**Hand-over after the customer visit: bin-picking arm on a track**

The customer runs forty cells with his own fitters and pays for every repair. He wants a six-axis robot arm with a two-finger gripper, riding on a linear track past a row of bins. The bins stand along one side only, partly below the arm's foot. With our other accounts we expect 2,000 a year.

What he needs:
- 10 kg carried on top of the gripper's own weight, and held at full stretch.
- Reach of at least 1.0 m from the arm's turning axis to the wrist centre.
- At least 1.25 m of travel, at 1.5 m/s or more.
- Parts 62 to 70 mm across where they are gripped.
- Return to a taught point within ±0.1 mm.
- Two shifts, with oily parts and dust, and 8,000 h before a joint drive is changed.

What it must fit:
- Track no longer than 2.5 m; everything together no more than 225 kg.
- The cell frame has two rows of four M10 fixings, rows 150 mm apart, 600 mm pitch.
- The arm's foot must also fit his existing stands: four M10 on a 174 mm square.
- Tool flange to ISO 9409-1-31.5.
- Supply: 230 V single-phase, 2 kW on average, and air at 6 bar.

Repairs decide this order. Anything that wears faster than the joint drives must come out with hand tools, with the arm still on its track. After a motor change each axis must find its zero without re-teaching. A slow run into an end of travel must not cost a main structural part.

It is a premium machine: he will pay for uptime, but not for show.

For our side: we are a foundry with a machining and assembly hall. Our permanent moulds take castings up to 500 mm long, and skilled fitters are short, so keep hand adjustments few.

---

## What full stretch asks of each joint

With link and forearm in line, the gripped part hangs 1.40 m from the shoulder axis A2. The payload alone gives 10 × 9.81 × 1.40 = 137 N m. Arm and gripper bring the total to an estimated 339 N m, still to be tested. This pose sizes A2 and A3.

The lengths are 25 mm from A1 to A2, 560 mm for the link arm and 515 mm for the forearm, which runs 25 mm off the elbow axis. Reach is 25 + 560 + √(515² + 25²) = 1,101 mm.

For an emergency stop I allow 407 N across the tool flange, 54 N m on A5 and 42 N m on A6. These too are estimates.

## Four choices that fix the layout

| Choice | Loses | Wins |
|---|---|---|
| Foot | Level: simplest, but the shoulder stands only 25 mm toward the bins | Leaning 18° forward: the shoulder moves 122 mm nearer the bins and 27 mm lower |
| Track drive | Toothed belt: at about 1 MN per unit strain, 1,700 N stretches 1.25 m by 2 mm | Rack and pinion: equally stiff along the whole travel |
| A2, A3, A5 | Overhung on the reducer: the A2 reducer's 16 mm bore is filled by the motor shaft, so cables go outside | Forks: reducer in the right cheek, hollow trunnion in the left for the cables |
| Harness | Outside: quick to change, but it catches on bins | Inside as far as the wrist, with a coupler behind the elbow cover |

The lean has a price: A1 now carries weight. With the arm stretched sideways it holds about (339 + 10) × sin 18° = 108 N m.

## Drives: needed against given

All six joints have strain wave reducers, for low backlash at ±0.1 mm. Lasting torque is motor torque × ratio × 0.75.

| Axis | Must hold | Motor gives | Brake holds |
|---|---|---|---|
| A1 | 108 N m | 2.4 × 101 × 0.75 = 182 | 324 |
| A2 | 339 | 4.5 × 101 × 0.75 = 341 | 505 |
| A3 | 147 | 1.9 × 114.3 × 0.75 = 163 | 286 |
| A4, A5 | 41 | 0.64 × 100 × 0.75 = 48 | 80 |
| A6 | 9.8 (10 kg, 100 mm off axis) | 0.32 × 81 × 0.75 = 19 | 48 |

I rate A1 at only 150 N m and A6 at 10 N m, about their reducers' nominal torque. That is enough for A1; on A6 it leaves only 0.2 N m on an assumed 100 mm, so how far off axis the customer's parts hang must be measured.

A2 and A3 use cup gear sets. Hat sets of those sizes are 170 and 142 mm across. They would have to enter through a 160 mm bore in the column and a 114 mm wide opening in the link arm.

The A2 motor lies in the link arm's barrel, straight on its reducer. A3 and A5 have short belts, so their motors lie back from the joint. Spur pairs on A1 and A4 leave the middle free for a cable tube.

Twelve M5 screws hold the A2 output by friction: 12 × 8,500 N × 0.15 × 0.0485 m = 742 N m, against a 540 N m peak. Hardened washers spread their load on the aluminium.

The track motor drives a 50 mm pinion through 5:1. Thrust is 3.2 × 5 × 0.9 / 0.025 = 576 N, and 4,500 rpm gives 2.36 m/s, rated at 2 m/s.

## Keeping the track under the weight limit

The beam is a 190 × 92 mm extrusion with three cells. The cells save 3 × 52.7 × 56 × 2,250 mm³ of aluminium, or 54 kg. A solid bar would put the machine at about 244 kg.

The rails are 140 mm apart. A stretched arm tips the carriage with about 395 N m, which adds 395 / 0.14 = 2.8 kN to one rail's share of the weight. The guides are rated at 26.5 kN.

## Gripping and letting go

A 40 mm cylinder at 6 bar gives 750 N, so 375 N per finger. Rubber pads at a friction of 0.5 hold 2 × 375 × 0.5 = 375 N, against 98 N of weight. An emergency stop pulls harder: of the 407 N across the flange the part takes the larger share. On oily parts that friction is still to be tested, at such a stop too; if they slip, the fingers need pads shaped to the part. Without a check valve the part could drop when the air fails. So a pilot-operated one sits on the gripper's ports and shuts the air in on the closing side, and its hand vent frees the fingers when the air is off. The solenoid valve vents both lines in its middle position, so that no pressure holds the check valve open. How long the grip then lasts is still to be tested. The pads stand 57 mm apart closed and 77 mm open.

## Pieces and how they are made

| Pieces | Material | Process, and what it asks |
|---|---|---|
| Base, column, elbow, forearm, wrist head, A4 gear case | A356 | Gravity die cast round sand cores: 1.5° draft, 2.5 mm stock in most cored bores |
| Link arm | A356 | Sand cast: at 726 mm it is too long for our moulds |
| Beam | 6063-T6 | Extruded; rail and rack seats cut in one set-up |
| Carriage, wedges, end stops, greaser plate, A1 carrier | 6061-T6 | Milled |
| Adapter plate | 7075-T6 | Milled, 16 mm |
| Trunnions | C45 | Turned, with pilot and bearing seat in one chucking |
| Gears, track pinion | 42CrMo4 | Hobbed |
| A1 stop | Cast steel | Investment cast; its neck is meant to bend |
| Covers | PC-ABS | Moulded, 3 mm wall |
| Cable guard and drum | PA6-GF30 | Moulded |
| Front A2 bumper | NBR | Pressed |
| Gearbox hood, chain bracket, trough arms | DC01, S235 | Laser cut, one fold |
| Cover gaskets | EPDM foam | Die cut |

Pressure die casting is ruled out, because the hollow housings need sand cores. Motors, reducers, bearings, seals, belts, rails, rack, chain, gripper and its check valve are bought.

## Lines across six turning joints

From A1 to A5 a clamp or tie holds the inner lines on both sides of each joint, and the slack between takes the turn. At A2 ten lines roll onto a drum as a ribbon, while the motor's own two coil round its cap and end in its sockets. At A3 eight wind a loop, at A4 a coil opens and closes, and at A5 two leads coil like a clock spring. Past A5 and A6, two coiled hoses and a sensor lead hang outside in a loose turn; whether they clear the bins, and how long all moving lines last, is to be tested. The coupler lets a fitter change the wrist loom without drawing the rest; how the rest comes out with the arm on its track has to be worked out. An energy chain feeds the carriage.

## Ends of travel

On A1 a 12 mm pin meets a padded steel post at 84 mm radius. Peak drive torque puts 390 / 0.084 = 4.6 kN on it. A2, A3 and A5 land on rubber or polyurethane. The track has hydraulic buffers. A4 and A6 have no hard stop, only the controller's limits. The arm's stops are for peak torque and a slow overrun. At full speed the controller and brakes must stop the arm, so the controller is set with safety-rated position limits on all six axes. The machine is released only once they are tested.

## Assembly and repair

1. Weld the bed with the trough's arms; bolt on beam, trough, rails and rack.
2. Build the carriage on its dowels, fit it and set the pinion mesh with one jack screw.
3. Put the A1 drive into the base, then the column on top.
4. Hang the link arm in the column, the elbow in the link arm and the wrist head in the forearm: reducer from the right, trunnion from the left. Bolt the forearm with its A4 drive to the elbow.
5. Lay the harness, tension two belts and close the covers.
6. Fit the gripper, set the zeros and test the brakes.

Belts slide off outward, since the driven pulleys have no outer flange. Without its belt or motor a joint has no brake and can drop. So in the repair manual each change of a belt or motor, and each freeing of a brake, starts with arm and gripper slung or propped. A gauge on a threaded cartridge finds zero on A1 to A5 and the track. On A6 a cartridge would catch the hoses, and two marks aligned by eye would not alone spare the re-teaching. So they only find the right turn of the motor, which moves the flange's rim by 2.25 mm. The resolver, set to the shaft's key within half a degree, gives the angle within that turn, and the controller goes to the stored one. In its 3.4 mm screw holes alone the reducer could go back turned, and shift the rim of a 70 mm part by 0.4 × 35 / 33.5 = 0.42 mm, so a dowel in the wrist head sets its angle. After a change of the A6 reducer itself, A6 must be taught again.

## Check against the brief

| Target | Verdict |
|---|---|
| 10 kg at full stretch | To be tested, with the motors warm; by estimate A2 has only 2 N m to spare |
| Reach 1.0 m | Met: 1.10 m |
| Bins partly below the foot | Stretched 45° downward, the wrist centre gets 1.076 × sin 45° − 0.373 = 0.39 m below the foot; the customer must say how deep his bins stand |
| Travel 1.25 m at 1.5 m/s | Met: 1.43 m, 2 m/s |
| Parts 62 to 70 mm | Met: 57 to 77 mm |
| ±0.1 mm | To be tested |
| 8,000 h | A2 and A3 estimated at 10,000 h, but A5 at only about 4,300 h if it held 41 N m all the time; going back empty it holds only 41 − 10 × 9.81 × (1.40 − 1.075) = 9 N m, and wear grows with the cube of the torque, so loaded half the time it lasts 4,300 × 2 × 41³ / (41³ + 9³) = 8,500 h; that is little to spare and counts on a mean 2,000 rpm at the reducer's input, so torque and speed must be measured over the customer's own cycle, and a larger reducer fitted if the life falls short; all to be tested |
| Oil and dust | To be tested; the arm has gaskets, lip seals and sealed bearings, but rack and rails lie open, and if they wear early they need a cover, which the model lacks |
| Track 2.5 m, 225 kg | Met: 2.25 m, 190 kg estimated |
| Frame, foot and flange patterns | Met: 11 mm holes in two rows of four, 150 mm apart at 600 mm pitch, and four on a 174 mm square; flange with M5 on a 31.5 mm circle and a 40 mm pilot; the chain's trough would need two more M6 fixings in the frame, so three arms welded to the bed carry it |
| 230 V, 2 kW average, air at 6 bar | Voltage and air met, with the servo amplifiers and a 24 V supply in the cell's cabinet; average power to be tested, as the motors' ratings add up to 4.4 kW |
| Wearing parts changed in place | Missed for the lip seals and the A1 stop's pads, whose joints must be taken apart; open for the lines inside the arm, until their life and their way out are settled; met for the belts, the screwed A2 and A3 bumpers and the rack's felt greaser; screwed in from below, the greaser would come out only with the carriage lifted off its blocks, so it hangs from a plate on two screws, clear of the gearbox, and its 42 mm felt lifts out through a 44 mm hole in the carriage; the A5 pads and the grip pads are bonded and must be scraped off; may the lip seals, and the A1 pads that only an overrun touches, wait for a drive change? If not, seals and pads that come out with the joint closed have to be worked out, and the model has none |
| Zero without re-teaching | To be tested; on A6 the reducer's two dowels have 0.015 mm of play, and screw holes, key and resolver add up to 4° at the motor, which together shift the rim of a 70 mm part by 0.015 × 35 × (1/33.5 + 1/23) + 35 × 4 × π / (180 × 81) = 0.07 mm at most; the gripper must come off for this too, and only eight countersunk screws set the angle of its sleeve, so what they add must be measured |
| Slow overrun costs no casting | To be tested; A4 and A6 have no hard stop. After a hard hit the A1 post is renewed, and the column must come off for that |
| Few hand adjustments | Met: one gear mesh, two belts and the zeros |
| Premium cost | Not costed; made and bought pieces must be priced at 2,000 a year before release |

Still open:
- The motors and reducers are built for this arm, so spares come only from us; the customer must be asked whether that suits him.
- The 42 N m on A6 at an emergency stop exceeds the drive's 30 N m peak. Either the reducer's limit for a single peak is shown to lie above 42 N m, by its maker's figures and its own test, or the stop must be made softer.

## What may still fall on a fitter

On one shared pair of wires the six arm brakes would release together, and freeing one joint would drop the arm on a fitter. So each brake has its own switched wire, and the motor socket has 18 + 1 + 6 + 1 = 26 poles for phases, earth, brakes and their common return. The joint that is freed can still drop, which is why the arm is slung first.

The repair manual, the pricing, the A6 reducer's limit and the tests of the position limits and of the grip without air hold up the release; the customer's answers on the lip seals, the A1 pads, the spares and his bins must precede series.

design.py (build123d, millimetres) builds the pieces and their assembly, and ends with product, the parts list, where each made piece names the folder of its shop programs. Its other words: bodies: what moves as one, the first standing still; joins: how the copies of a body hold; joints: a tree, each at 0 in the pose drawn; stops: copies that meet at the end of a range; loops: pins that close a linkage; couples: gears, screws, belts and cables; cables: drawn only; order: each copy with the way it comes from, and how far; show: about six seconds of the product at work; stands: false if it is held, hung or bolted down; mounted: what a wall, door or bench holds; yearly: how many are made in a year; spec: the ratings, loads, sizes and flows of such a product; drives: what moves each axis; tools: tool points with their payload; tolerances: datums, sizes and fits that matter, by piece. Part 1 of 6:

FILE: design.py
"""Six-axis 10 kg arm with a two-finger gripper, leaning forward on a rack-driven linear track."""

import math
from collections import namedtuple
from functools import cache

from build123d import *


# ---- Pose and skeleton. The arm looks toward -y; its drive side is +x.
TILT = 18  # the foot leans toward the bins
POSE = dict(A1=9, A2=-35, A3=37, A4=-3, A5=-20, A6=-3)  # zero: link arm upright, forearm level, flange down
LIMITS = dict(A1=(-170, 170), A2=(-100, 135), A3=(-210, 66), A4=(-185, 185), A5=(-210, 30), A6=(-350, 350))
FOOT_Z, SHOULDER_OUT, SHOULDER_Z, LINK, ELBOW_UP, FOREARM, FLANGE = 251, 25, 400, 560, 25, 515, 90

# ---- Screws and fits. The cap screws of the reducers are of class 12.9
PITCH = {3: 0.5, 4: 0.7, 5: 0.8, 6: 1, 8: 1.25, 10: 1.5}
TAP_DRILL = {3: 2.5, 4: 3.3, 5: 4.2, 6: 5, 8: 6.8, 10: 8.5}
CLEAR = {3: 3.4, 4: 4.5, 5: 5.5, 6: 6.6, 8: 9, 10: 11}
SINK = {3: 6.5, 4: 8, 5: 10, 6: 11, 8: 15}
HEAD = {3: (5.5, 2.5), 4: (7, 3), 5: (8.5, 4), 6: (10, 5), 8: (13, 6), 10: (16, 8)}  # ISO 4762: head, key
WASHER = {3: (3.2, 7, 0.5), 4: (4.3, 9, 0.8), 5: (5.3, 10, 1), 8: (8.4, 16, 1.6)}  # ISO 7089, hardened to 300 HV
PLAY, TIGHT, RUN, LEAD = 0.03, 0.01, 0.05, 0.5  # off a pilot, onto a bearing seat, in a unit's running gaps, lead-in
STOCK, DRAFT, PRINT, GASKET, GASKET_SET = 2.5, 1.5, 30, 1, 0.8  # castings' stock, draft and core prints; rubber gaskets free and set
FOAM, FOAM_SET, LIP, WEB = 2, 1.4, 1.2, 3.25  # closed-cell EPDM under the covers, free and set; the lip on which a cover lands; a gasket's narrowest web
COVER_WALL, CROWN, SEAL_RIB, SCREW_WELL = 3, 17, (1.8, 0.3), (3.8, 2)  # the moulded covers: wall, and how far in they round off; the rib on the gasket, and its way to the window; radius and wall round a screw

# ---- Servo motors with brake and resolver
# They are built for the arm: the flanges have the usual sizes, the lengths are estimates; flats is how far the flat-sided body runs; each has a shaft seal
Motor = namedtuple("Motor", "side corner flange pcd m pilot shaft reach key flats stator brake_d brake cap_d length sockets grams name")
BIG = Motor(80, 104, 8, 90, 5, 70, 16, 32, 5, 54, 54, 72, 100, 56, 132, (109, 123), 2900, "AC servo motor 750 W 230 V, 2.4 N m, 6000 rpm, with resolver and 24 V brake 3.2 N m")
LONG = BIG._replace(corner=99, stator=90, brake=130, length=158, sockets=(152, 141), grams=4200, name="AC servo motor 1400 W 230 V, 4.5 N m, 4000 rpm, with resolver and 24 V brake 5 N m")  # it passes through the A2 bearing
MID = Motor(60, 80, 7, 70, 4, 50, 14, 32, 5, 12, 84, 58, 115, 42, 145, (123, 137), 2050, "AC servo motor 600 W 230 V, 1.9 N m, 6500 rpm, with resolver and 24 V brake 2.5 N m")
SMALL = Motor(40, 53, 5, 46, 3, 30, 8, 25, 3, 66, 66, 38, 88, 34, 103, (37, 49), 760, "AC servo motor 270 W 230 V, 0.64 N m, 6500 rpm, with resolver and 24 V brake 0.8 N m")
WIRED = SMALL._replace(sockets=(), name=SMALL.name + ", on two leads with plugs")
SHORT = SMALL._replace(flats=56, stator=56, brake=72, length=85, sockets=(35, 51), grams=580, name="AC servo motor 100 W 230 V, 0.32 N m, 6000 rpm, with resolver and 24 V brake 0.6 N m, resolver set to the key within 0.5 degrees")
TRACTION = Motor(100, 132, 10, 115, 6, 80, 19, 35, 6, 170, 140, 96, 170, 80, 200, (178, 191), 5600, "AC servo motor 1000 W 230 V, 3.2 N m, 4500 rpm, with resolver and 24 V brake 4 N m")
PILOT_H, SOCKET, KEY_H = 2.5, (10, 10, 6), {3: 1.2, 4: 1.5, 5: 2, 6: 2.5}  # keys to DIN 6885
SHAFT_THREAD, CASE_THREAD = {LONG: (5, 12.5), SHORT: (3, 9)}, (3, 8)  # in the shaft's end to DIN 332, for the wave generator; in the case, for the guard or drum that it carries

# ---- Strain wave reducers, each with its crossed roller bearing
# They are built for the arm round the catalogue's gear sets; pilots and lengths are estimates
# A1, A4, A5 and A6 have hat sets: od is the set's flange and out_d covers its circular spline.
# A2 and A3 have cup sets, as the hats of their sizes (170 and 142 across) don't go into the forks; cup: the circular spline's diameter and width, and the cup's length.
# flange front face at z = 0, output face at z = out_z; nose: how far the pilot runs on in front; shaft: diameter, from, to; bore: for cables or for a motor's shaft
# ratio is the catalogue's: with the circular spline held, the flexspline turns against the input, once in ratio; with the flexspline held, the circular spline turns with it, once in ratio + 1
Reducer = namedtuple("Reducer", "size ratio od flange pcd n m pilot nose back out_d out_z out_pcd out_n out_m plate shaft bore grams cup", defaults=[None])
R1 = Reducer(32, 80, 142, 10, 132, 12, 5, 122, 4, 10, 110, 32, 72, 12, 5, 9, (44, -44, 31), 36, (1900, 1300, 700))
R2 = Reducer(40, 100, 156, 12, 146, 12, 5, 136, 4, 25, 124, 36, 97, 12, 5, 19, (28, -37, 40), BIG.shaft, (2900, 2200, 800), (135, 17, 46))
R3 = Reducer(32, 80, 110, 14, 100, 12, 5, 90, 35, 7, 72, 40, 56, 12, 5, 19, (14, -44, 36), 0, (1450, 750, 450), (110, 14, 38))
R4 = Reducer(20, 100, 90, 6, 83, 12, 3, 76, 4, 5, 70, 24, 52, 10, 4, 8, (24, -11, 57), 19, (480, 390, 180))
R5 = Reducer(17, 100, 80, 6, 74, 12, 3, 68, 3.5, 5, 60, 20, 40, 12, 3, 6, (8, -34, 19), 0, (340, 260, 90))
R6 = Reducer(14, 80, 74, 5, 67, 8, 3, 57, 4, 4, 52, 19, 46, 8, 3, 5, (14, -9, 18), SMALL.shaft, (240, 170, 50))
CUP_WALL, CUP_ROOM = 0.6, 1
OUT_DOWEL, OUT_DOWEL_AT = (8, 16), {R1: (R1.out_pcd / 2, 0), R2: (R2.out_pcd / 2, 30), R3: (18, 180)}  # it is pressed into the casting, and stands in a radial slot of the output; radius and angle
SEAL_LEAD = {124: (2.75, 6), 90: (2.25, 5), 60: (2, 4.5), 24: (1.25, 3)}  # lead-ins to DIN 3760 on what is pushed through a seal out of sight, by its diameter: a side, and length

# ---- The three forks: reducer in the right cheek, hollow trunnion in the left
Fork = namedtuple("Fork", "axis reducer hub cheek right left web seal bearing shoulder flange pcd n m bore")
K2 = Fork("A2", R2, 54.5, 56.5, 80, 70, 30, (124, 136, 8), (100, 125, 13), 118, (154, 6), 142, 6, 5, 92)
K3 = Fork("A3", R3, 54.5, 56.5, 68, 68, 19, (90, 100, 6), (60, 78, 10), 74, (104, 5), 92, 6, 4, 52)  # its seal sits in the elbow, on the reducer's long nose
K5 = Fork("A5", R5, 41, 42.5, 52, 49, 23.5, (60, 68, 4), (40, 52, 7), 48, (72, 3), 63, 6, 3, 33)
SEAL_SHOULDER = (1.5, 1.5)  # behind a fork's seal: its thickness, and its gap to what turns in it
FLOAT, BOND = 0.4, 0.1  # off a trunnion's pilot, so that it centres on its bearing; round what is set in retaining compound

# ---- Bumpers, up to a degree past each end of A2, A3 and A5. The links land on them broadside, and they are renewed from outside
FRONT_BUMPER, FRONT_BUMPER_LAND, FRONT_BUMPER_Z = (124, 4), (132, 97), 302  # width and edge radius; from and to along the link arm; the height of its screws
FRONT_BUMPER_CORES, FRONT_BUMPER_CORE = [(-47, 14), (0, 36), (47, 14)], (16, 20, -12)  # each pocket's place and width; their height, depth and middle
REAR_BUMPER, REAR_BUMPER_AT = (100, 40, 14), 74  # behind A1
A3_BUMPER = (52, 25)  # length and radius
A5_PAD, A5_PAD_AT = (32, 18, 6), 35  # above and below the forearm's axis
A2_BUMPER_SCREWS, A3_BUMPER_SCREWS, BUMPER_FLOOR = [(-29, 0), (29, 0)], [(-16, 0), (16, 0)], 3

# ---- Zeroing. A gauge screws onto a cartridge, whose sprung feeler drops into a notch in the next link
CARTRIDGE, FEELER, NOTCH, ZERO_LUG = (10, 12, 6, 6), (3, 16), 5, 8  # head, its height, thread, its length; diameter and reach; a lug's radius
ZERO = dict(A2=-60, A3=0, A5=-110)  # where the feelers find their notches; the other axes at 0
ZERO_AT = dict(A1=(123, 30), A2=(108, -60), A3=(78, 45), A5=(58, 120))  # radius, and angle from +x on A1, from the top toward the front on the others
A4_ZERO, TRACK_ZERO, TRACK_FEELER, A6_MARK = (16, 14, 7), (355, -41), 57, 2  # the block's width and length and its thread's place; the marks find the right turn of the A6 motor, and its resolver the rest
A1_FEELER, A1_LUG = 21, (226.5, 9)  # the base's lug lies under the path of the column's tab: its top and its height

# ---- Base
FOOT, FOOT_H, FOOT_CORNER, FOOT_BOLTS, FOOT_PINS = 208, 20, 140, 174, [(-70, -92), (70, 92)]
BASE_R, SEAM_R, SEAM_Z, DECK_Z, DECK_T, RIM_R, FLOOR_HOLE = 103, 114, 232, 184, 14, 103, 164
BOX_HALF, BOX_TOP, BOX_NOSE, BOX_LOW, BOX_BACK, BOX_UNDER, BOX_FACE = 76, 226, (202, 115), 55, 17, 37, 12
BOX_LID, BOX_PANEL, BOX_RIM = (140, 104, 4), (140, 78, 4), 12
FLOOR_PLATE, FLOOR_PCD, FLOOR_Z = (184, 2), 174, 7
FOOT_RELIEF, FOOT_PLUGS = (116, 13, 5), [(-45, 98), (45, 98)]  # under the front edge, with two screws in the threads that jack the foot off its pins
A1_SEAL = (200, 216, 8)
SLEEVE, SLEEVE_LEAD = 2, (1.5, 3)  # wall and lead-in of the hardened sleeves on which the seals of A1 and A4 run
WALL = 6

# ---- A1 drive. The spur pairs of A1 and A4 run in semi-fluid grease, in chambers whose joints are bedded in liquid gasket
CARRIER, CARRIER_SPIGOT, CARRIER_LOBE, CARRIER_LOW, CARRIER_FLOOR = (200, 148, 14), 140, (86, 97), 153, 161
CARRIER_STEP, CARRIER_WELL, NIPPLE_Z = 170, 66, 163  # the floor lies higher round the wheel's well, so that the threads under it are blind
CARRIER_SCREWS = [(-62, 62), (62, 62), (-62, -62), (62, -62), (-40, -78), (40, -78)]
A1_OUT = DECK_Z + CARRIER[2] + R1.flange + R1.out_z
A1_STOP_R, A1_STOP, A1_STOP_SCREWS = 84, (58, 22, 37.5), 42
A1_STOP_EAR, A1_STOP_NECK, A1_STOP_TOOTH, A1_PAD = 12, (14, 23, 4), (12, 17), (12, 1.5)  # ears' height; neck's width, height and root; tooth's width and depth
A1_PIN, A1_PIN_OUT, A1_PIN_TIGHT, A1_PILLAR = (12, 50), 11, 0.03, 28  # the column's pin, how far it stands out, its press, and the pillar that holds it
Gear = namedtuple("Gear", "module teeth face hub_d hub bore key screw")
A1_WHEEL, A1_PINION = Gear(1.5, 40, 12, 55, 10, 44, 4, 4), Gear(1.5, 32, 12, 34, 8, 16, 5, 4)  # a small key spares the wheel's rim and its hollow shaft
A4_WHEEL, A4_PINION = Gear(1, 36, 8, 33, 7, 24, 3, 3), Gear(1, 36, 8, 20, 7, 8, 3, 3)
TRACK_PINION, PINION_SHRINK, PINION_SHOULDER = Gear(2, 25, 22, 40, 12, 22, 6, 0), 0.02, 28  # it is shrunk on at 200 C, against a shoulder; the key is only a safeguard
BACKLASH, GEAR_Z = 0.08, 164
A1_CENTRES = A1_WHEEL.module * (A1_WHEEL.teeth + A1_PINION.teeth) / 2
A4_CENTRES = A4_WHEEL.module * (A4_WHEEL.teeth + A4_PINION.teeth) / 2
Tube = namedtuple("Tube", "od bore foot_d foot collar_d collar length tight")
A1_TUBE, A4_TUBE = Tube(34, 29, 33, 8, 38, 2, 92, 0.08), Tube(18, 15, 18, 6, 21, 0.8, 76, 0.08)  # each collar lies captive under the hollow shaft

# ---- Rotating column. Rows: x, radius round A2, and the lower circle's y, z and radius
COLUMN_ROWS = [(0, 101, -8, 332, 98), (45, 99, -9, 331, 95), (85, 95, -16, 336, 80), (110, 91, -22, 352, 65), (130, 87, -25, 362, 54)]
COLUMN_HALF, COLUMN_WINDOW, COLUMN_RIM, COLUMN_COVER = 126, 158, 13, (88, 56, 37, 11)  # cover: radii, their distance, height
SKIRT = [(114, 233), (113.5, 255), (110, 278), (100, 300), (80, 322)]
DRIVE_EDGE, END_CAP, END_CAP_TIGHT = 5, (160, 15, 1.5), 0.1  # the drive side is smooth: a flush end cap VK 160 x 15 shuts the bore through which the reducer goes in
SKIRT_BLEND, TAB, TAB_GAP = 20, (16, 7, 228, 254), 1.5  # between skirt and body; the tab that hangs over the A1 seam: its width, how far it stands out, from and to
RING_Z, RING_BORE, UNDER_Z, COLUMN_FLOOR, COLUMN_HOLE = 222, 184, 237, 12, 60
SLOT_FLOOR, LEDGE, NOSE_RIB, REBATE_Z = 290, (-72, 274), [(-72, 313), (-58, 307)], 322  # the front bumper lies on a ledge, against a rib under the barrel, and its ends in rebates
COLUMN_SLOT = [(-135, LEDGE[1]), LEDGE, *NOSE_RIB, (NOSE_RIB[1][0], SLOT_FLOOR), (140, SLOT_FLOOR), (140, 520), (-135, 520)]
HATCH, HATCH_LID, HATCH_SCREWS, HATCH_SPACER = 84, (100, 96, 2), (80, 76), (4.3, 8, FOAM_SET)
COLUMN_COVER_SCREWS = 6

# ---- Link arm. Rows: along it, across the parting from and to, along the pull from and to, and the two corner radii
BARREL_R, BARREL_ROOM, BARREL_END = 96, 89, 18  # the wall that holds the bearing is even up to its riser
NECK_FRONT = -15  # the neck stands on the barrel's rear half, so that the link arm can bow over the column's skirt
LINK_ROWS = [(30, -54, 54, NECK_FRONT, 80, 5, 5), (84, -54, 54, NECK_FRONT, 76, 5, 5), (132, -54, 54, NECK_FRONT, 72, 5, 5), (190, -55, 55, -24, 68, 5, 5), (262, -54, 54, -33, 63, 6, 6), (292, -55, 55, -36, 60, 9, 11),
             (316, -69, 69, -38, 58, 22, 26), (340, -92, 92, -40, 57, 42, 34), (366, -105, 105, -43, 57, 42, 34), (410, -107, 107, -49, 60, 18, 16), (480, -107, 107, -64, 65, 8, 8), (560, -107, 107, -70, 70, 8, 8)]
LINK_HALF, LINK_PAD, LINK_RIM, LINK_COVER_H, LINK_WALL, PAD_TAPER = 112, (68, 56), 11, 15, 5, 9  # the covers' pads narrow by so many degrees, and run out in the flare
SADDLE_ROOF, SADDLE_PAD, SADDLE_R = 427, 7.5, 30
SADDLE_KNEES, SADDLE_SLOPES = (-26, 33), (LIMITS["A3"][1] + 1, 48)  # in front it is a trough for the folded forearm
SADDLE = [(SADDLE_KNEES[0] - 62, SADDLE_ROOF - 62 * math.tan(math.radians(SADDLE_SLOPES[0]))), *((y, SADDLE_ROOF) for y in SADDLE_KNEES),
          (SADDLE_KNEES[1] + 56, SADDLE_ROOF - 56 * math.tan(math.radians(SADDLE_SLOPES[1]))), (90, 660), (-90, 660)]
LINK_COVER_SCREWS, LINK_RIM_DEPTH = 8, 21

# ---- Belt stages: 5 mm pitch, round teeth
Stage = namedtuple("Stage", "fork motor width length drive driven plate_t plate_r clamp clamp_l lug adjuster line way")
S3 = Stage(K3, MID, 12, 475, 21, 30, 5, 43.5, 39, 16, 34, 20, 99, 67)
S5 = Stage(K5, SMALL, 6, 325, 20, 20, 4, 32, 28, 12, 28, 16, 75, 54)
BELT_PITCH, BELT_LAND, BELT_BACK, BELT_TOOTH, PULLEY_FLANGE, PULLEY_HUB = 5, 0.57, 1.2, 1.5, 1, 6
LUG, SLIDE, POST = (6, 12, 8), 2, (6, 20)

# ---- Elbow housing and A4 drive. Rows as for the link arm, measured forward from A3
ELBOW_ROWS = [(0, -88, 78, -53.5, 53.5, 16, 16), (40, -78, 86, -53.5, 53.5, 19, 19), (80, -56, 90, -53, 53, 23, 23), (120, -27, 91, -52.5, 52.5, 26, 26), (144, -24, 91, -52, 52, 26, 26), (158, -24, 91, -52, 52, 26, 26)]
ELBOW_FRONT, ELBOW_BACK, ELBOW_TAIL, ELBOW_PAD, ELBOW_WALL, ELBOW_RIM = 150, 54, 70, 58, 5, 13
ELBOW_WINDOW, ELBOW_SCREWS, ELBOW_GASKET = (52, 50, 10), (72, 58), (84, 70, 7)
# The gear case carries the elbow's outline on, and rounds off into the forearm's
CASE_ROWS = [(146, -24, 91, -52, 52, 26, 26), (158, -24, 91, -52, 52, 27, 27), (170, -24, 90, -51.5, 51.5, 33, 33), (180, -24, 86, -50.5, 50.5, 41, 41), (188, -24, 78, -49.5, 49.5, 47, 47), (194, -24, 69, -49, 49, 47, 47)]
CASE_FACE, CASE_SPIGOT, CASE_FLOOR, CASE_HOLE, CASE_FLANGE = 190, 9.5, 24, 40, 10
CASE_SCREWS, CASE_PINS, CASE_COLLAR = [(-41, -11), (41, -11), (-42, 68), (42, 68)], [(-44, 45), (44, 10)], (8, 1.5)
CASE_LID, CASE_LID_Z, CASE_LID_IN, CASE_LID_SCREWS = (66, 93, 6, 8), 38.5, 2, [(-27, 0), (27, 0), (-28.5, 58), (28.5, 58)]
A4_SEAL, CHAMBER_SEAL, LID_BOSS = (80, 91, 6), (24, 32, 4), (40, 38, 6, 21)  # the small seal shuts the gear chamber on the hollow shaft; width, height, thickness and place of the boss for the cable tube
A4_SEAT = CASE_FACE - 10 + R4.out_z

# ---- Forearm. Rows as for the link arm, measured forward from A3, round the A4 axis
FOREARM_ROWS = [(183, -49, 49, -49, 49, 48, 48), (225, -49, 49, -49, 49, 48, 48), (268, -49, 52, -46, 46, 38, 38), (315, -49, 68, -45, 45, 27, 27), (358, -50, 76, -46, 46, 15, 15), (440, -50, 76, -48.5, 48.5, 8, 8), (515, -50, 76, -51, 51, 6, 6)]
FOREARM_START, WRIST_RIGHT, WRIST_LEFT, WRIST_PAD, WRIST_RIM, WRIST_SLOT, WRIST_COVER_H, FOREARM_WALL = 191, 80, 54, (49.5, 43, 153), 10, 78, 13, 5
WRIST_COVER_SCREWS = 9
VALVE, VALVE_AT, VALVE_SCREWS = (26, 44, 20), 163, 34
PORTS, PORTS_AT, PORT_BOSS, MANIFOLD = (18, 6, -6, -18), 150, 9, (50, 14)

# ---- Wrist head and A6. Rows as for the link arm, upward from A5
HEAD_R, HEAD_TOP, NOSE_Z, NOSE_D = 46, 50, -46, 80
HEAD_ROWS = [(-52, -40, 40, -40, 40, 39, 39), (-32, -40, 40, -43, 41, 38, 39), (0, -38, 38, -48, 41, 34, 38), (24, -34, 34, -43, 36, 29, 32), (42, -30, 30, -33, 29, 25, 26), (53, -27, 27, -27, 26, 23, 23)]
HEAD_ROOM, HEAD_CAP = (-28, 22, 54, 16), (42, 44.5)  # x from, to, depth, top; above that diameter and top
HEAD_PLUGS = (29, 41)  # to each side of the middle, and the angle under the front
A6_PLATE, A6_SPIGOT, A6_CAP_H, A6_SEAL = 8, (56, 3), 20.5, (52, 58, 4)
A6_SEAT = NOSE_Z - A6_PLATE - R6.flange
TOOL_DISC, TOOL_PILOT, TOOL_BORE, TOOL_PCD, TOOL_PIN = (58, 6), 40, (20, 6), 31.5, 5  # ISO 9409-1-31.5, with seven M5
TOOL_LIP, TOOL_DOWEL = 2.5, (3, 8)  # they centre and clock the flange on its reducer
A6_DOWEL, A6_SLOT = (4, 20, 8), 0.015  # it clocks the reducer on the wrist head: diameter, length, and depth in the head; the play of both dowels in the reducer's slots

# ---- Gripper
ADAPTER, ADAPTER_IN, ADAPTER_WEB, ADAPTER_ROOM, ADAPTER_PCD, ADAPTER_SEAM = (64, 73), 5, 9, 42, 53, 32
SPACER, ADAPTER_SCREWS, ADAPTER_SPIGOT = (60, 15), 8, (54, 11)  # the sleeve goes over the spigot, and a ring of countersunk screws holds it
COUNTERSUNK = (3, 6.72, 8, 0.2)  # ISO 10642: thread, head, length, and how deep the head lies
GRIP_DOWEL, GRIP_PINS = (4, 12), [(0, -30), (12, 30)]  # the gripper goes on one way only
COIL_R, COIL_Z, COIL_D, COIL_TURNS = 57, -69, 25, 13
GRIP_PLATE, GRIP_BODY, GRIP_SCREWS, STROKE = (64, 90, 12), (58, 90, 96), (40, 76), 10
JAW, JAW_Y, JAW_DROP, JAW_BAR = (8.5, 58, 102), -36, 10, (46, 16, 20)
FINGER, FINGER_SCREWS, FINGER_SCREW_Y = (27, 23, 156), (19, 61), -30
GRIP_PAD, GRIP_PAD_IN, GRIP_PAD_Z = (19, 30, 3), 2, -139
JAW_HEADS = [(8, -34), (8, -76)]
CHECK_VALVE, HOLLOW_SCREW = (26, 14, 13), (5, 18)  # it lies on the gripper's two ports, and hollow screws hold it there
GRIP_Z = -FLANGE + ADAPTER_IN - SPACER[1] - ADAPTER[1] - GRIP_PLATE[2]

# ---- Track
TRACK_X, TRAVEL = (-1200, 1050), (-930, 500)
BED, BED_RIBS, BED_BOLT_Y, BED_PITCH, BED_ANCHORS = (50, 50, 5), (-900, -460, -20, 420, 860), 75, 420, (600, 4)
BEAM_W, BEAM_H, BEAM_WALL, BEAM_TOP, BEAM_FOOT, BEAM_CELLS = 190, 90, 8, 20, 14, 3
BEAM_HOLES, BEAM_GROUP, BEAM_HOLE_Z = (26.5, 4), (-920, 262, 8), (71, 115)  # pitch and count; first group, pitch, count
DECK = BED[1] + BEAM_H
RAIL, RAIL_Y, RAIL_PITCH, RAIL_SHOULDER = (2050, 23, 22), 70, 60, 2  # profile rail, size 25
BLOCK, BLOCK_HOLES, BLOCK_X = (84, 48, 40), 35, (-30, 330)
RACK, RACK_LINE, RACK_PITCH = (1600, 24, 24), 20, 125
END_STOP, END_STOP_Y, END_STOP_SCREWS = (70, 150, 72), (10, -47), (-30, 30)
CARRIAGE_X, CARRIAGE_Y, CARRIAGE_T = (-105, 375), (-111, 104), 20
CARRIAGE_Z = DECK + BLOCK[2]
BAR, BAR_X, BAR_Y, BAR_SCREWS, BAR_HEADS, BAR_LOCK = (200, 22, 24), 207, -95, (25, 78), (12, 160, 174), 190
SKIRT_BAR, SKIRT_EDGE, SKIRT_SCREWS, SKIRT_HOLES, SKIRT_WAYS, SKIRT_WAY = (453, 10, 35), 1, (-80, 50, 180), (-5, 63, 6), (-90, 329), 12  # flat bar 35 x 10
BLOCK_PORT, LINE_CLIPS = 31, (155, 267)
GREASER, GREASER_AXLE, GREASER_LEAD, GREASER_SET = (19, 18), (12, 17, 10), 18, 0.3  # the felt pinion's teeth and face; its axle, hexagon and thread; teeth ahead of the drive's pinion; how far it is set into the mesh
GREASER_PLATE, GREASER_HOLE, GREASER_SCREWS = (50, 70, 10), 44, [(-17, -28), (17, 28)]  # the felt pinion hangs from a plate, and lifts out through the carriage
TRACK_DOWEL, WEDGE_DOWELS, PLATE_DOWEL = (6, 20), (-52, 68), 10
BUFFER_D, BUFFER_L, SHOCK_L, LEFT_BUFFERS, SHOCK_Y = 30, 60, 92, (-35, 35), -55
ADAPTER_PLATE, WEDGE_W, WEDGE_X, WEDGE_Y, WEDGE_TOP, WEDGE_UNDER = (216, 216, 16), 36, 86, (-85, 100), (-40, 10, 58), (-15, 50, 85)
GEARBOX, GEARBOX_AT, GEARBOX_SCREWS, GEARBOX_PILOT, GEARBOX_RATIO, GEARBOX_IN = (164, 128, 112), (224, -5), (80, 90), 70, 5, (26, 56)
# The gearbox stands on a plate that slides toward the rack: a jack screw draws it in against a dowel, and four screws in slots clamp it. As set, 0.05 of backlash is left
GEARBOX_PLATE, PLATE_EAR, PLATE_SLOTS = (164, 170, 10), (14, 20), [(-59, -75), (38, -75), (-59, 75), (87, 75)]
MESH_SET, MESH_TRAVEL, JACK_Y, PINION_HOLE, BOLT_ROOM = 0.15, 1, 68, 60, 16
HOOD_T, HOOD_BAND, HOOD_LEG, HOOD_DEPTH, HOOD_SCREWS = 1.5, 52, 38, 110, [(-60, 82)]
OILER, OILER_AT, OUTLETS = (56, 22, 33), (-28, -20), [(-7, 26), (-3.5, 19), (0, 26), (3.5, 19), (7, 26)]
PIN_COLLAR = (12, 2)  # of the diamond pin
CHAIN_PITCH, CHAIN_H, CHAIN_MID, CHAIN_HALF, CHAIN_WALL, CHAIN_PIN, CHAIN_START = 94, 74, 180, 40, 8, 8, (264, 370)
CHAIN_HEADINGS, CHAIN_BEND, CHAIN_UPPER, CHAIN_FLAT, CHAIN_ENDS = (11, 9, -12, -27, -56, -89, -122, -153), 40, 6, 5, 130
CHAIN_DROOP, CHAIN_RISE, CHAIN_PLAY = 15, 14, 1  # how far the first link may droop, and the first two rise; the play in the links' stops
END_CLIP, END_WINDOW = 78, (28, 30, 26)  # the moving end's clip and window
TROUGH, TROUGH_X, BRACKET, BRACKET_X, SUPPLY, SUPPLY_X = (100, 40, 8), (-400, 1050), (60, 5), 160, (70, 76, 70), -300
TROUGH_ARM, TROUGH_ARMS = (60, 6, 63, 21), (-200, 330, 920)  # the arms on the bed that carry the trough: width, thickness, foot and leg; their places
TROUGH_SCREWS = [(x + k * 18, 28) for x in TROUGH_ARMS for k in (-1, 1)]

# ---- Harness. A screwed clamp holds it on each side of every joint, and a loop between the two takes the turn
Clamp = namedtuple("Clamp", "name bundle height width foot m span")
CLAMP, MID_CLAMP = Clamp("Harness clamp", 19.5, 17.5, 12, 3, 4, 26), Clamp("Medium harness clamp", 15, 15, 12, 3, 4, 26)  # for twelve lines and for eight
LOOM_CLAMP, LEAD_CLAMP = Clamp("Loom clamp", 13, 14, 12, 3, 4, 26), Clamp("Lead clamp", 8, 8.5, 8, 2.5, 3, 20)  # for the six of the wrist loom, and for the two of A6
BASE_CLAMP, COLUMN_CLAMP, LINK_CLAMP, WRIST_CLAMP, SPOT_FACE = (52, -5), (66, 145), 455, (62, -24), 1  # under the A1 carrier; radius and angle on the A2 trunnion; on the left cheeks
TIE, TIE_HEAD, SMALL_CLAMP = (3.6, 1.2), (6.4, 4.6, 6.2), (10.4, 7, 16)  # the bonded mounts of the grease lines: bundle, its height and the foot
# The A2 guard is a drum on the motor. Ten lines roll onto it as a ribbon of two layers, are tied down, and pass the trunnion each in a groove of its own
GUARD_R, GUARD_COMB, GUARD_RIM, GUARD_PAD = (36.1, 37.9), (45.5, 42, 72), (44, 108.8, 110), (40, 18, -28)  # bore and drum; radius, from and to; height, width and angle under the ties
GUARD_FLANGE, GUARD_PCD, GUARD_DRAFT, GROOVES, GROOVE_MOUTH = 3, 65, 0.6, (4, 10), 0.8  # the first groove's angle and their pitch; the mouth's share of its line
RIBBON, RIBBON_TOP = [(84, 4), (88.2, 4), (94, 7), (100.2, 5), (105.4, 5)], 4  # each lower line's place along the axis and its diameter; a thin one lies on each
# The A5 drum turns with the head. The A6 motor's leads are tied to its neck, and coil round it like a clock spring
DRUM_NECK, DRUM_BODY, DRUM_FORK, DRUM_TIE, DRUM_SEAT = (5.9, 33), (12.5, 54, 64.5), (16, 6, 5), 30.5, 10  # radius and end; radius, from and to
SPRING_PLANES, SPRING_R, SPRING_PITCH = (57, 61), 33, 4.3
# In the elbow a plate on standoffs carries two clamps and the coupler at which the wrist loom parts; in the forearm another carries the loom's second clamp
HARNESS_SHEET, ELBOW_POSTS, ELBOW_CLAMPS = 3, [(-3, -15), (-3, 15), (15, 3)], ((14, -29), (16, 35))
ELBOW_PLATE = [(-43, -8), (6, -47), (22, -47), (22, 10), (34, 27), (34, 42), (-2, 42), (-43, 8)]
COUPLER, COUPLER_FOOT, COUPLER_S, COUPLER_PITCH, LOOM_PLUG = (22, 12, 45), (40, 3, 31), -23, 11, (9, 10)  # the plugs are slim enough to pass the A4 tube one after the other
FOREARM_PLATE, FOREARM_PLATE_SCREWS, FOREARM_CLAMP = [(297, 12), (297, -31), (374, -31), (374, -17), (313, -17), (313, 12)], [(350, -24), (368, -24)], (305, -6)
BREATHER, SILENCER, VENT_STUD = (8, 7), (8, 9), 4

# ---- Boards
RDC, RDC_HOLES, MEMORY, MEMORY_AT, STANDOFF = (108, 74), (100, 66), (30, 20), (-2, -15), 8
RDC_RESOLVERS, RDC_DATA, RDC_MEMORY, MEMORY_PLUG = [(x, y) for y in (30, 20) for x in (-28, 0, 28)], (-6, -30), (22, -30), (0, 5)


# ======== Sketches, lofts and machined features ========

CUTS = []  # the machined features of the pieces built so far, in their order
Cut = namedtuple("Cut", "kind plane spots d depth more")


def sin(angle):
    return math.sin(math.radians(angle))


def cos(angle):
    return math.cos(math.radians(angle))


def tan(angle):
    return math.tan(math.radians(angle))


def ring(pcd, count, start=None):
    """Spots on a bolt circle, half a step off the axis unless start says otherwise."""
    start = 180 / count if start is None else start
    return [(pcd / 2 * cos(start + 360 * k / count), pcd / 2 * sin(start + 360 * k / count)) for k in range(count)]


def corners(w, h, at=(0, 0)):
    return [(at[0] + i * w / 2, at[1] + j * h / 2) for i in (-1, 1) for j in (-1, 1)]


def row(middle, pitch, count):
    return [middle + pitch * (k - (count - 1) / 2) for k in range(count)]


def up(z, x=0, y=0):
    return Plane((x, y, z), (1, 0, 0), (0, 0, 1))


def down(z, x=0, y=0):
    return Plane((x, y, z), (1, 0, 0), (0, 0, -1))


def right(x, y=0, z=0):
    return Plane((x, y, z), (0, 1, 0), (1, 0, 0))


def left(x, y=0, z=0):
    return Plane((-x, y, z), (0, -1, 0), (-1, 0, 0))


def front(s, x=0, z=0):
    return Plane((x, -s, z), (1, 0, 0), (0, -1, 0))


def rear(s, x=0, z=0):
    return Plane((x, -s, z), (-1, 0, 0), (0, 1, 0))


def polygon(points):
    return Face(Wire.make_polygon([(*p, 0) for p in points]))


def disc(d, at=(0, 0)):
    return Pos(*at) * Face(Wire.make_circle(d / 2))


def slab(w, h, r=0, at=(0, 0)):
    face = Face.make_rect(w, h)
    return Pos(*at) * (face.fillet_2d(r, face.vertices()) if r else face)


def pear(r1, c1, r2, c2):
    """Two circles and the tangents between them."""
    a, b = Vector(*c1), Vector(*c2)
    along = (b - a).normalized()
    lean = (r1 - r2) / (b - a).length
    p, q = (along * lean + Vector(-along.Y, along.X) * (way * math.sqrt(1 - lean**2)) for way in (1, -1))
    return Face(Wire([Edge.make_three_point_arc(a + q * r1, a - along * r1, a + p * r1), Edge.make_line(a + p * r1, b + p * r2),
                      Edge.make_three_point_arc(b + p * r2, b + along * r2, b + q * r2), Edge.make_line(b + q * r2, a + q * r1)]))


def egg(r1, c1, r2, c2):
    """A pear as one smooth curve, for lofts whose two circles run into each other."""
    reach = lambda a: max(r1, r2 + (c2[0] - c1[0]) * cos(a) + (c2[1] - c1[1]) * sin(a))
    spots = [Vector(*c1) + Vector(cos(a), sin(a)) * min(reach(a + k) / cos(k) for k in range(-60, 61)) for a in range(-90, 270, 10)]
    return Wire([Edge.make_spline(spots, periodic=True, parameters=list(range(len(spots) + 1)))])


def prism(plane, face, start, end):
    return Solid.extrude(plane.offset(start) * face, plane.z_dir * (end - start))


def spun(profile, plane=Plane.XY):
    """A profile of (radius, height), turned about the plane's normal."""
    return plane.location * Solid.revolve(Face(Wire.make_polygon([(r, 0, z) for r, z in profile])), 360, Axis.Z)


def rod(plane, d, start, end, d_end=None):
    return spun([(0, start), (d / 2, start), ((d_end or d) / 2, end), (0, end)], plane)


def ridge(plane, pull, half, stock=STOCK):
    """All that lies beyond a face and its stock, which is thickest at the parting and so gives the draft."""
    crest = stock + half * tan(DRAFT)
    across = Plane(plane.origin, pull, Vector(pull).cross(plane.z_dir))
    return prism(across, polygon([(-400, crest - 400 * tan(DRAFT)), (0, crest), (400, crest - 400 * tan(DRAFT)), (400, 300), (-400, 300)]), -700, 700)


def tapered(plane, outline, start, end, draft=1):
    """A drafted block. outline(more) is its section, so much larger all round than at the start."""
    return Solid.make_loft([plane.offset(z).location * outline(abs(z - start) * tan(draft)).outer_wire() for z in (start, end)], ruled=True)


def core_print(solid, face, pull):
    """A core's end in the parting, cut off with draft at PRINT beyond the face."""
    return solid.cut(ridge(face, pull, 0, PRINT))


def section(t, u0, u1, v0, v1, ru, rv):
    """A link's outline at t: widest at the parting v = 0, leaning in from it, with corners of ru by rv."""
    edges, lean, full = [], tan(DRAFT + 1), 0.56
    for v, a, b in ((v1, u1, u0), (v0, u0, u1)):
        way, rise = math.copysign(1, b - a), math.copysign(min(rv, 0.96 * abs(v)), v)
        slip = way * lean * abs(v - rise)
        turn = way * min(ru, 0.48 * abs(b - a) - abs(slip))
        near = [(a + slip, v - rise), (a + slip + way * lean * full * abs(rise), v - rise * (1 - full)), (a + slip + turn * (1 - full), v), (a + slip + turn, v)]
        far = [(a + b - u, w) for u, w in near[::-1]]
        spot = lambda p: Vector(*p, t)
        edges += [Edge.make_line(spot((a, 0)), spot(near[0])), Edge.make_bezier(*map(spot, near)), Edge.make_line(spot(near[3]), spot(far[0])),
                  Edge.make_bezier(*map(spot, far)), Edge.make_line(spot(far[3]), spot((b, 0)))]
    return Wire(edges)


def even(rows, count):
    """Rows at even steps, on curves that pass through the given ones and never overshoot them."""
    steps = [math.hypot(b[0] - a[0], max(abs(v - u) for u, v in zip(a[1:5], b[1:5]))) for a, b in zip(rows, rows[1:])]
    rates = [[(v - u) / h for u, v in zip(a, b)] for a, b, h in zip(rows, rows[1:], steps)]
    slopes = [rates[0], *([2 * p * q / (p + q) if p * q > 0 else 0 for p, q in zip(a, b)] for a, b in zip(rates, rates[1:])), rates[-1]]
    out = []
    for i in range(count):
        s, k = i * sum(steps) / (count - 1), 0
        while k < len(steps) - 1 and s > steps[k]:
            s, k = s - steps[k], k + 1
        t, h = s / steps[k], steps[k]
        out.append([(1 + 2 * t) * (1 - t) ** 2 * a + t * (1 - t) ** 2 * h * p + t * t * (3 - 2 * t) * b + t * t * (t - 1) * h * q for a, b, p, q in zip(rows[k], rows[k + 1], slopes[k], slopes[k + 1])])
    return out


def inside(rows, wall):
    """The rows of the room behind a wall."""
    near = [(rows[max(k - 1, 0)], rows[min(k + 1, len(rows) - 1)]) for k in range(len(rows))]
    return [(r[0], *(r[i] + wall * math.hypot(1, (b[i] - a[i]) / (b[0] - a[0])) * (1 if i % 2 else -1) for i in range(1, 5)), max(r[5] - wall, 4), max(r[6] - wall, 4)) for r, (a, b) in zip(rows, near)]


def round_end(rows):
    """Closes the last row by a barrel whose axis lies in the parting."""
    t, u0, u1, v0, v1, ru, rv = rows[-1]
    return [*rows, *((t + v1 * sin(a), u0, u1, v0 * cos(a), v1 * cos(a), ru, rv * cos(a)) for a in (12, 24, 36, 48, 60, 70, 80, 88))]


def body(rows, plane, count):
    return Solid.make_loft([plane.location * section(*r) for r in even(rows, count)])


def cut_at(kind, plane, spots, tool, d, depth, more=None):
    CUTS.append(Cut(kind, plane, spots, d, depth, more))
    with Locations(*[plane.location * Pos(*spot) for spot in spots]):
        add(tool, mode=Mode.SUBTRACT)


def milled(plane, outline, depth=0, rise=0):
    """A face or pocket, depth under the plane; what stands up to rise above the plane goes too."""
    cut_at("mill", plane, [(0, 0)], prism(Plane.XY, outline, -depth, rise), 0, depth, (outline, rise))


def bored(plane, d, depth, fit=False, rise=0, at=(0, 0)):
    """A round pocket; a fit is finished to H7 and has a lead-in."""
    mouth = [(d / 2, -LEAD), (d / 2 + LEAD, 0)] if fit else [(d / 2, rise)]
    cut_at("bore", plane, [at], spun([(0, -depth), (d / 2, -depth), *mouth, (0, mouth[-1][1])]), d, depth, (fit, rise))


def lead_in(plane, d):
    """On the far end of a bore that runs through."""
    cut_at("lead", plane, [(0, 0)], spun([(0, -LEAD), (d / 2, -LEAD), (d / 2 + LEAD, 0), (0, 0)]), d, LEAD)


def drilled(plane, spots, d, depth, sink=None, rise=0):
    """Through holes; sink: the counterbore's diameter and depth."""
    mouth = [(d / 2, -sink[1]), (sink[0] / 2, -sink[1]), (sink[0] / 2, rise)] if sink else [(d / 2, rise)]
    cut_at("drill", plane, spots, spun([(0, -depth - 0.5 - d / 2 * tan(20)), (d / 2, -depth - 0.5), *mouth, (0, rise)]), d, depth, (sink, rise))


def countersunk(plane, spots, d, depth, mouth):
    """Through holes with a cone of 90 degrees."""
    cut_at("sink", plane, spots, spun([(0, -depth - 0.5 - d / 2 * tan(20)), (d / 2, -depth - 0.5), (d / 2, (d - mouth) / 2), (mouth / 2, 0), (0, 0)]), d, depth, (mouth, 0))


def tapped(plane, spots, m, depth, through=False, rise=0):
    """Threads; a blind one is drilled three pitches deeper, and in a through one the tap runs out by two."""
    core, full = TAP_DRILL[m] / 2, depth + 2 * PITCH[m] * through
    floor = full + (1.6 if through else 3) * PITCH[m]
    end = [(0, -floor - core * tan(20)), (core, -floor), (core, -full), (m / 2, -full)]
    cut_at("tap", plane, spots, spun([*end, (m / 2, rise), (0, rise)]), m, depth, (through, rise))


def reamed(plane, spots, d, depth, through=False):
    """H7 holes for pins."""
    core = d / 2 - 0.1
    end = [(0, -depth - 0.5), (d / 2, -depth - 0.5)] if through else [(0, -depth - 1 - core * tan(20)), (core, -depth - 1), (core, -depth), (d / 2, -depth)]
    cut_at("ream", plane, spots, spun([*end, (d / 2, -0.3), (d / 2 + 0.3, 0), (0, 0)]), d, depth, (through, 0))


def undercut(plane, spots, d, depth, width, start, orbit=0):
    """Seats that look away from the plane, depth behind it: a disc comes from start times the spot, and circles it by orbit."""
    cut_at("disc", plane, spots, rod(Plane.XY, d + 2 * orbit, -depth - width, -depth), d, depth, (width, start, orbit))


def turned(profile):
    """A lathe piece from its profile of (radius, height, chamfer); the chamfer may be left off."""
    points = []
    for k, (r, z, *edge) in enumerate(profile):
        near = [Vector(*profile[(k + way) % len(profile)][:2]) - Vector(r, z) for way in (-1, 1)]
        points += [(r + n.normalized().X * edge[0], z + n.normalized().Y * edge[0]) for n in near] if edge else [(r, z)]
    CUTS.append(Cut("turn", Plane.XY, points, 0, 0, None))
    with BuildSketch(Plane.XZ) as outline:
        Polygon(*points, align=None)
    revolve(outline.sketch, Axis.Z)


def plate(outline, start, end, plane=Plane.XY):
    """A piece's blank: an outline and a thickness."""
    CUTS.append(Cut("outline", plane.offset(end), [], 0, end - start, outline))
    extrude(plane.offset(start) * outline, end - start, dir=plane.z_dir)


def pierced(plane, holes, thickness):
    """Holes that the laser cuts."""
    add([prism(plane, hole, -thickness, 0) for hole in holes], mode=Mode.SUBTRACT)


# ======== What the three forks share ========


def pitch_r(teeth):
    return teeth * BELT_PITCH / math.tau


def centres(stage):
    """The distance between a belt's pulleys."""
    a, b = pitch_r(stage.driven), pitch_r(stage.drive)
    half = (stage.length - math.pi * (a + b)) / 4
    return half + math.sqrt(half**2 - (a - b) ** 2 / 2)


def nosed(fork):
    """Whether the reducer's pilot runs on into the inner link, which then holds the seal."""
    return fork.reducer.nose > fork.right - fork.hub


def cheek_bore(fork):
    return fork.reducer.pilot if nosed(fork) else fork.seal[0] + 2 * SEAL_SHOULDER[1]


def dowel_spot(unit, hand=1):
    """Where the dowel stands on a reducer's output face; with hand -1, as seen from behind it."""
    r, angle = OUT_DOWEL_AT[unit]
    return hand * r * cos(angle), r * sin(angle)


def cheek_holes(fork, y, z):
    """The cored holes in a fork's two cheeks."""
    return [rod(right(0, y, z), cheek_bore(fork) - 2 * STOCK, fork.cheek - 6, fork.right + 8), rod(left(0, y, z), fork.bearing[1] - 2 * STOCK, fork.cheek - 6, fork.left + 8)]


def cheek_seats(fork, y, z):
    """Seats in the outer link: for reducer and seal on the right, for the trunnion on the left."""
    unit, drive, idle = fork.reducer, right(fork.right, y, z), left(fork.left, y, z)
    bored(drive, unit.od + 1, 0, rise=STOCK + 1)
    if nosed(fork):
        bored(drive, unit.pilot, fork.right - fork.cheek + 1, fit=True)
    else:
        bored(drive, unit.pilot, fork.right - fork.cheek - SEAL_SHOULDER[0], fit=True)
        bored(right(fork.cheek + SEAL_SHOULDER[0], y, z), cheek_bore(fork), SEAL_SHOULDER[0] + 1)
    tapped(drive, ring(unit.pcd, unit.n), unit.m, fork.right - fork.cheek, through=True)
    bored(idle, fork.flange[0] + 2, 0, rise=STOCK + 1)
    bored(idle, fork.bearing[1] + 1, fork.left - fork.cheek + 1, fit=True)
    tapped(idle, ring(fork.pcd, fork.n), fork.m, fork.left - fork.cheek, through=True)


def hub_seats(fork, face_d):
    """Seats in the inner link: for the reducer's output on the right, for the bearing on the left."""
    unit, drive, idle = fork.reducer, right(fork.hub), left(fork.hub)
    output = fork.right - unit.out_z
    bored(drive, face_d, 0, rise=6)
    if nosed(fork):
        shoulder, floor = fork.hub - fork.seal[2] - LEAD, fork.right - unit.nose - 1
        bored(drive, fork.seal[1], fork.hub - shoulder, fit=True)
        bored(right(shoulder), unit.pilot + 2 * SEAL_SHOULDER[1], shoulder - floor)
        drive = right(floor)
    bored(drive, unit.out_d, drive.origin.X - output, fit=True)
    drilled(right(output), ring(unit.out_pcd, unit.out_n), CLEAR[unit.out_m], output - fork.web + STOCK)
    if unit in OUT_DOWEL_AT:
        thin = output - fork.web < OUT_DOWEL[1] / 2 + 3
        reamed(right(output), [dowel_spot(unit, -1)], OUT_DOWEL[0], output - fork.web + STOCK if thin else OUT_DOWEL[1] / 2 + 0.5, through=thin)
    bored(idle, face_d, 0, rise=6)
    bored(idle, fork.shoulder, fork.hub + fork.web)
    bored(idle, fork.bearing[1] + BOND, fork.bearing[2] + 1, fit=True)


def slide_seats(stage, plane):
    """The opening for a motor on its sliding plate, the two clamp threads and the post that the adjuster bears on."""
    wall = stage.fork.right - stage.fork.cheek
    milled(plane, slab(stage.motor.side + 3, stage.way, 8.5), wall + 1)
    tapped(plane, [(-stage.clamp, 0), (stage.clamp, 0)], 4, wall, through=True)
    reamed(plane, [(0, post_at(stage))], POST[0], wall - 3)


def post_at(stage):
    return stage.lug - 7.2 + stage.adjuster + POST[0] / 2


def rim_spots(r1, r2, span, count):
    """Screw spots spread evenly round a cover's rim, from the tip of its larger end; the cover runs along -y."""
    wire = pear(r1, (0, 0), r2, (0, -span)).outer_wire()
    start = wire.param_at_point((0, r1, 0))
    return [tuple(wire.position_at((start + k / count) % 1))[:2] for k in range(count)]


def zero_spot(fork, turn=0):
    """Where a fork's feeler stands, in y and z from its axis; turned back by the axis's zero, where the inner link has its notch."""
    r, angle = ZERO_AT[fork.axis]
    return -r * sin(angle - turn), r * cos(angle - turn)


def zero_plane(fork, y, z):
    """The seat of a fork's cartridge, on a lug of the right cheek."""
    return right(fork.hub + FEELER[1] + 1, y + zero_spot(fork)[0], z + zero_spot(fork)[1])


def zero_seat(plane, wall):
    """The thread of a cartridge, right through its lug."""
    tapped(plane, [(0, 0)], CARTRIDGE[2], wall, through=True)


def zero_notch(plane, rise=0):
    drilled(plane, [(0, 0)], NOTCH, 0.3, rise=rise)


def bumper_holes(spots):
    add([spun([(0, 0), (CLEAR[4] / 2, 0), (CLEAR[4] / 2, BUMPER_FLOOR), (SINK[4] / 2, BUMPER_FLOOR), (SINK[4] / 2, 40), (0, 40)], up(0, *spot)) for spot in spots], mode=Mode.SUBTRACT)


def clamp_holes(clamp):
    return [(x, 0) for x in row(0, clamp.span, 2)]


def clamp_seat(plane, clamp, depth, through=False):
    """A spot face on a cored wall, with the two threads of a harness clamp; the bundle runs along the plane's x."""
    milled(plane, slab(clamp.span + 2 * clamp.m + 8, clamp.width + 6, 6.5), rise=SPOT_FACE + 1)
    tapped(plane, clamp_holes(clamp), clamp.m, depth, through)


# ======== Base ========

BOX_BACK_FACE = Plane((0, BOX_NOSE[0] - 58 * sin(BOX_BACK), BOX_NOSE[1] + 58 * cos(BOX_BACK)), (-1, 0, 0), (0, cos(BOX_BACK), sin(BOX_BACK)))
BOX_UNDER_FACE = Plane((0, BOX_NOSE[0] - 48 * cos(BOX_UNDER), BOX_NOSE[1] - 48 * sin(BOX_UNDER)), (-1, 0, 0), (0, sin(BOX_UNDER), -cos(BOX_UNDER)))
BOX_LID_SCREWS = [*corners(BOX_LID[0] - BOX_RIM, BOX_LID[1] - BOX_RIM), (0, (BOX_LID[1] - BOX_RIM) / 2), (0, (BOX_RIM - BOX_LID[1]) / 2)]
BOX_PANEL_SCREWS = corners(BOX_PANEL[0] - BOX_RIM, BOX_PANEL[1] - BOX_RIM)
X, Y, Z = (1, 0, 0), (0, 1, 0), (0, 0, 1)


def base_radius(z):
    return BASE_R + (SEAM_R - BASE_R) * (z - FOOT_H) / (SEAM_Z - FOOT_H)


def drafted(outline, half, parting=right(0), sides=(-1, 1)):
    """A block that stands on the parting, drafted to one side or both."""
    middle = outline.offset_2d(half * tan(DRAFT), Kind.INTERSECTION)
    return Solid.make_loft([parting.offset(k * half).location * (outline if k else middle) for k in sorted((0, *sides))], ruled=True)


A1_ZERO = (ZERO_AT["A1"][0] * cos(ZERO_AT["A1"][1]), ZERO_AT["A1"][0] * sin(ZERO_AT["A1"][1]))


def a1_lug(z, height):
    """Out of the round wall, under or round the feeler of A1."""
    return drafted(slab(2 * ZERO_LUG - 1, height, 3, (A1_ZERO[1], z)).outer_wire(), 2 * ZERO_LUG + 20, right(A1_ZERO[0] - ZERO_LUG - 20), [1])

@cache
def base_outer():
    with BuildPart() as box:
        add(drafted(slab(BOX_NOSE[0], BOX_TOP - BOX_LOW - 4, 0, (BOX_NOSE[0] / 2 + 20, (BOX_TOP + BOX_LOW) / 2)).outer_wire(), BOX_HALF))
        add([ridge(face, X, BOX_HALF, 1.6) for face in (BOX_BACK_FACE, BOX_UNDER_FACE)], mode=Mode.SUBTRACT)
        fillet([edge for edge in box.edges() if abs(abs(edge.center().X) - BOX_HALF) < 0.01], 5)
    with BuildPart() as base:
        add(drafted(slab(FOOT - 3, FOOT_H + 12, 0, (0, FOOT_H / 2 - 4.4)).outer_wire(), FOOT / 2))
        add(rod(Plane.XY, 2 * FOOT_CORNER, -20, 40), mode=Mode.INTERSECT)
        add(spun([(0, 10), (BASE_R - 3, 10), (BASE_R - 1, FOOT_H), (base_radius(34), 34), (base_radius(SEAM_Z + 10), SEAM_Z + 10), (0, SEAM_Z + 10)]))
        add(box.part)
        add(a1_lug(A1_LUG[0] - A1_LUG[1] / 2 - 0.2, A1_LUG[1]))
        add([ridge(down(0), X, FOOT / 2, 1.5), ridge(up(SEAM_Z), X, SEAM_R, 1.5)], mode=Mode.SUBTRACT)
    return base.part


def base_prints():
    return [core_print(rod(down(0), FLOOR_HOLE, -FOOT_H, 2 * PRINT), down(0), X), core_print(rod(up(SEAM_Z), 2 * RIM_R, -20, 2 * PRINT), up(SEAM_Z), X)]


@cache
def base_room():
    under = DECK_Z - DECK_T
    with BuildPart() as box:
        add(prism(right(0), slab(BOX_NOSE[0], BOX_TOP - BOX_LOW - 2 * WALL, 0, (BOX_NOSE[0] / 2 + 30, (BOX_TOP + BOX_LOW) / 2)), WALL - BOX_HALF, BOX_HALF - WALL))
        add([prism(face, slab(400, 400), -BOX_FACE, 200) for face in (BOX_BACK_FACE, BOX_UNDER_FACE)], mode=Mode.SUBTRACT)
        fillet(box.edges(), 6)
        add(rod(Plane.XY, 2 * SEAM_R + 2, under - 1, SEAM_Z), mode=Mode.SUBTRACT)
    with BuildPart() as room:
        add(spun([(0, 5), (FLOOR_HOLE / 2 - 4, 5), (FLOOR_HOLE / 2 - 4, FOOT_H - 2), (BASE_R - WALL - 6, FOOT_H - 2), (base_radius(30) - WALL, 30), (base_radius(under - 6) - WALL, under - 6), (base_radius(under) - WALL - 6, under),
                  (CARRIER_SPIGOT / 2 - STOCK, under), (CARRIER_SPIGOT / 2 - STOCK, DECK_Z + STOCK), (RIM_R - 1, DECK_Z + STOCK), (RIM_R - 1, SEAM_Z - 15), (0, SEAM_Z - 15)]))
        add(prism(Plane.XY, slab(CARRIER_LOBE[0] + 4, CARRIER_LOBE[1] + 3, 10, (0, CARRIER_LOBE[1] / 2 + 1.5)), under - 20, DECK_Z + 10))
        add(box.part)
        add(base_prints())
    return room.part


FOOT_SEATS = ring(2 * (FOOT_CORNER + 9), 4)


@cache
def make_base():
    with BuildPart() as base:
        add(base_outer())
        add(base_room(), mode=Mode.SUBTRACT)
        foot = down(0)
        milled(foot, slab(FOOT + 30, FOOT + 30), rise=6)
        bored(foot, FLOOR_PLATE[0] + 1, FLOOR_Z)
        tapped(down(FLOOR_Z), ring(FLOOR_PCD, 6), 4, FOOT_H - 2 - FLOOR_Z + 1, through=True)
        milled(foot, slab(FOOT_RELIEF[0], 2 * FOOT_RELIEF[1], 6.5, (0, FOOT / 2)), FOOT_RELIEF[2])
        tapped(down(FOOT_RELIEF[2]), FOOT_PLUGS, 4, 8)
        undercut(foot, FOOT_SEATS, 80, FOOT_H, 8, 1.3)
        drilled(foot, corners(FOOT_BOLTS, FOOT_BOLTS), CLEAR[10], FOOT_H)
        reamed(foot, [(x, -y) for x, y in FOOT_PINS], 8, 11)
        rim = up(SEAM_Z)
        bored(rim, 2 * SEAM_R + 50, 0, rise=6)
        zero_notch(up(A1_LUG[0], *A1_ZERO), 1)
        bored(rim, A1_SEAL[1], A1_SEAL[2] + 1, fit=True)
        bored(up(DECK_Z), CARRIER[0] + 2, 0, rise=STOCK + 1)
        bored(up(DECK_Z), CARRIER_SPIGOT, DECK_T + 1, fit=True)
        tapped(up(DECK_Z), CARRIER_SCREWS, 8, DECK_T, through=True)
        for face, size, spots in ((BOX_BACK_FACE, BOX_LID, BOX_LID_SCREWS), (BOX_UNDER_FACE, BOX_PANEL, BOX_PANEL_SCREWS)):
            milled(face, slab(2 * BOX_HALF + 24, size[1] + 26), rise=6)
            milled(face, slab(size[0] - 2 * BOX_RIM, size[1] - 2 * BOX_RIM, 8.5), BOX_FACE + 1)
            tapped(face, spots, 4, 8)
    return base.part


# ======== Rotating column ========

A2_AT = (-SHOULDER_OUT, SHOULDER_Z)
COLUMN_WINDOWS = [(right, K2.right, END_CAP[0] - 2 * STOCK), (left, K2.left, COLUMN_WINDOW)]  # as they are cored
COLUMN_COVER_SPOTS = ring(COLUMN_WINDOW + 9, COLUMN_COVER_SCREWS, 90)
ZERO_A1, ZERO_A2 = up(TAB[2] + A1_FEELER, *A1_ZERO), zero_plane(K2, *A2_AT)
FRONT_SEAT, REAR_SEAT = front(-LEDGE[0], 0, FRONT_BUMPER_Z), up(SLOT_FLOOR, 0, REAR_BUMPER_AT)


def column_body(wall):
    rows = [(-r[0], *r[1:]) for r in COLUMN_ROWS[:0:-1]] + COLUMN_ROWS
    with BuildPart() as column:
        with BuildSketch(Plane.XZ):
            with BuildLine():
                wall_line = Spline(*[(r - wall, z) for r, z in [(SKIRT[0][0], RING_Z - 10), *SKIRT]])
                Polyline(wall_line @ 1, (0, SKIRT[-1][1]), (0, RING_Z - 10), wall_line @ 0)
            make_face()
        revolve(axis=Axis.Z)
        add(Solid.make_loft([right(x).location * egg(r - wall, A2_AT, low - wall * (1 + (x / COLUMN_HALF) ** 2), (y, z)) for x, r, y, z, low in even(rows, 31)]))
        skirt = column.faces().filter_by(GeomType.REVOLUTION)[0]
        fillet(skirt.edges().filter_by(lambda edge: edge.bounding_box().min.Z > SKIRT[1][1]), SKIRT_BLEND + wall)
    return column.part


def column_tab():
    (w, out, low, high), root = TAB, 8
    outline = polygon([(root - SEAM_R, low), (root - SEAM_R, high + root), (-SEAM_R - out, high - out), (-SEAM_R - out, low)])
    return drafted(outline.fillet_2d(2, outline.vertices()).outer_wire(), w / 2)


@cache
def column_outer():
    with BuildPart() as column:
        add(column_body(0))
        add(prism(right(COLUMN_HALF), slab(600, 1200), 0, 50), mode=Mode.SUBTRACT)
        fillet(column.faces().sort_by(Axis.X)[-1].edges(), DRIVE_EDGE)
        add(column_tab())
        add(a1_lug(ZERO_A1.origin.Z - 10, 19.2))
        lug = tuple(ZERO_A2.origin)[1:]
        add(drafted(pear(ZERO_LUG, lug, ZERO_LUG + 4, tuple(Vector(lug) + (Vector(A2_AT) - Vector(lug)).normalized() * 20)).outer_wire(), ZERO_A2.origin.X, sides=[1]))
        add([prism(left(COLUMN_HALF), slab(600, 1200), STOCK, 50), ridge(down(RING_Z), X, SEAM_R, 1.5)], mode=Mode.SUBTRACT)
    return column.part
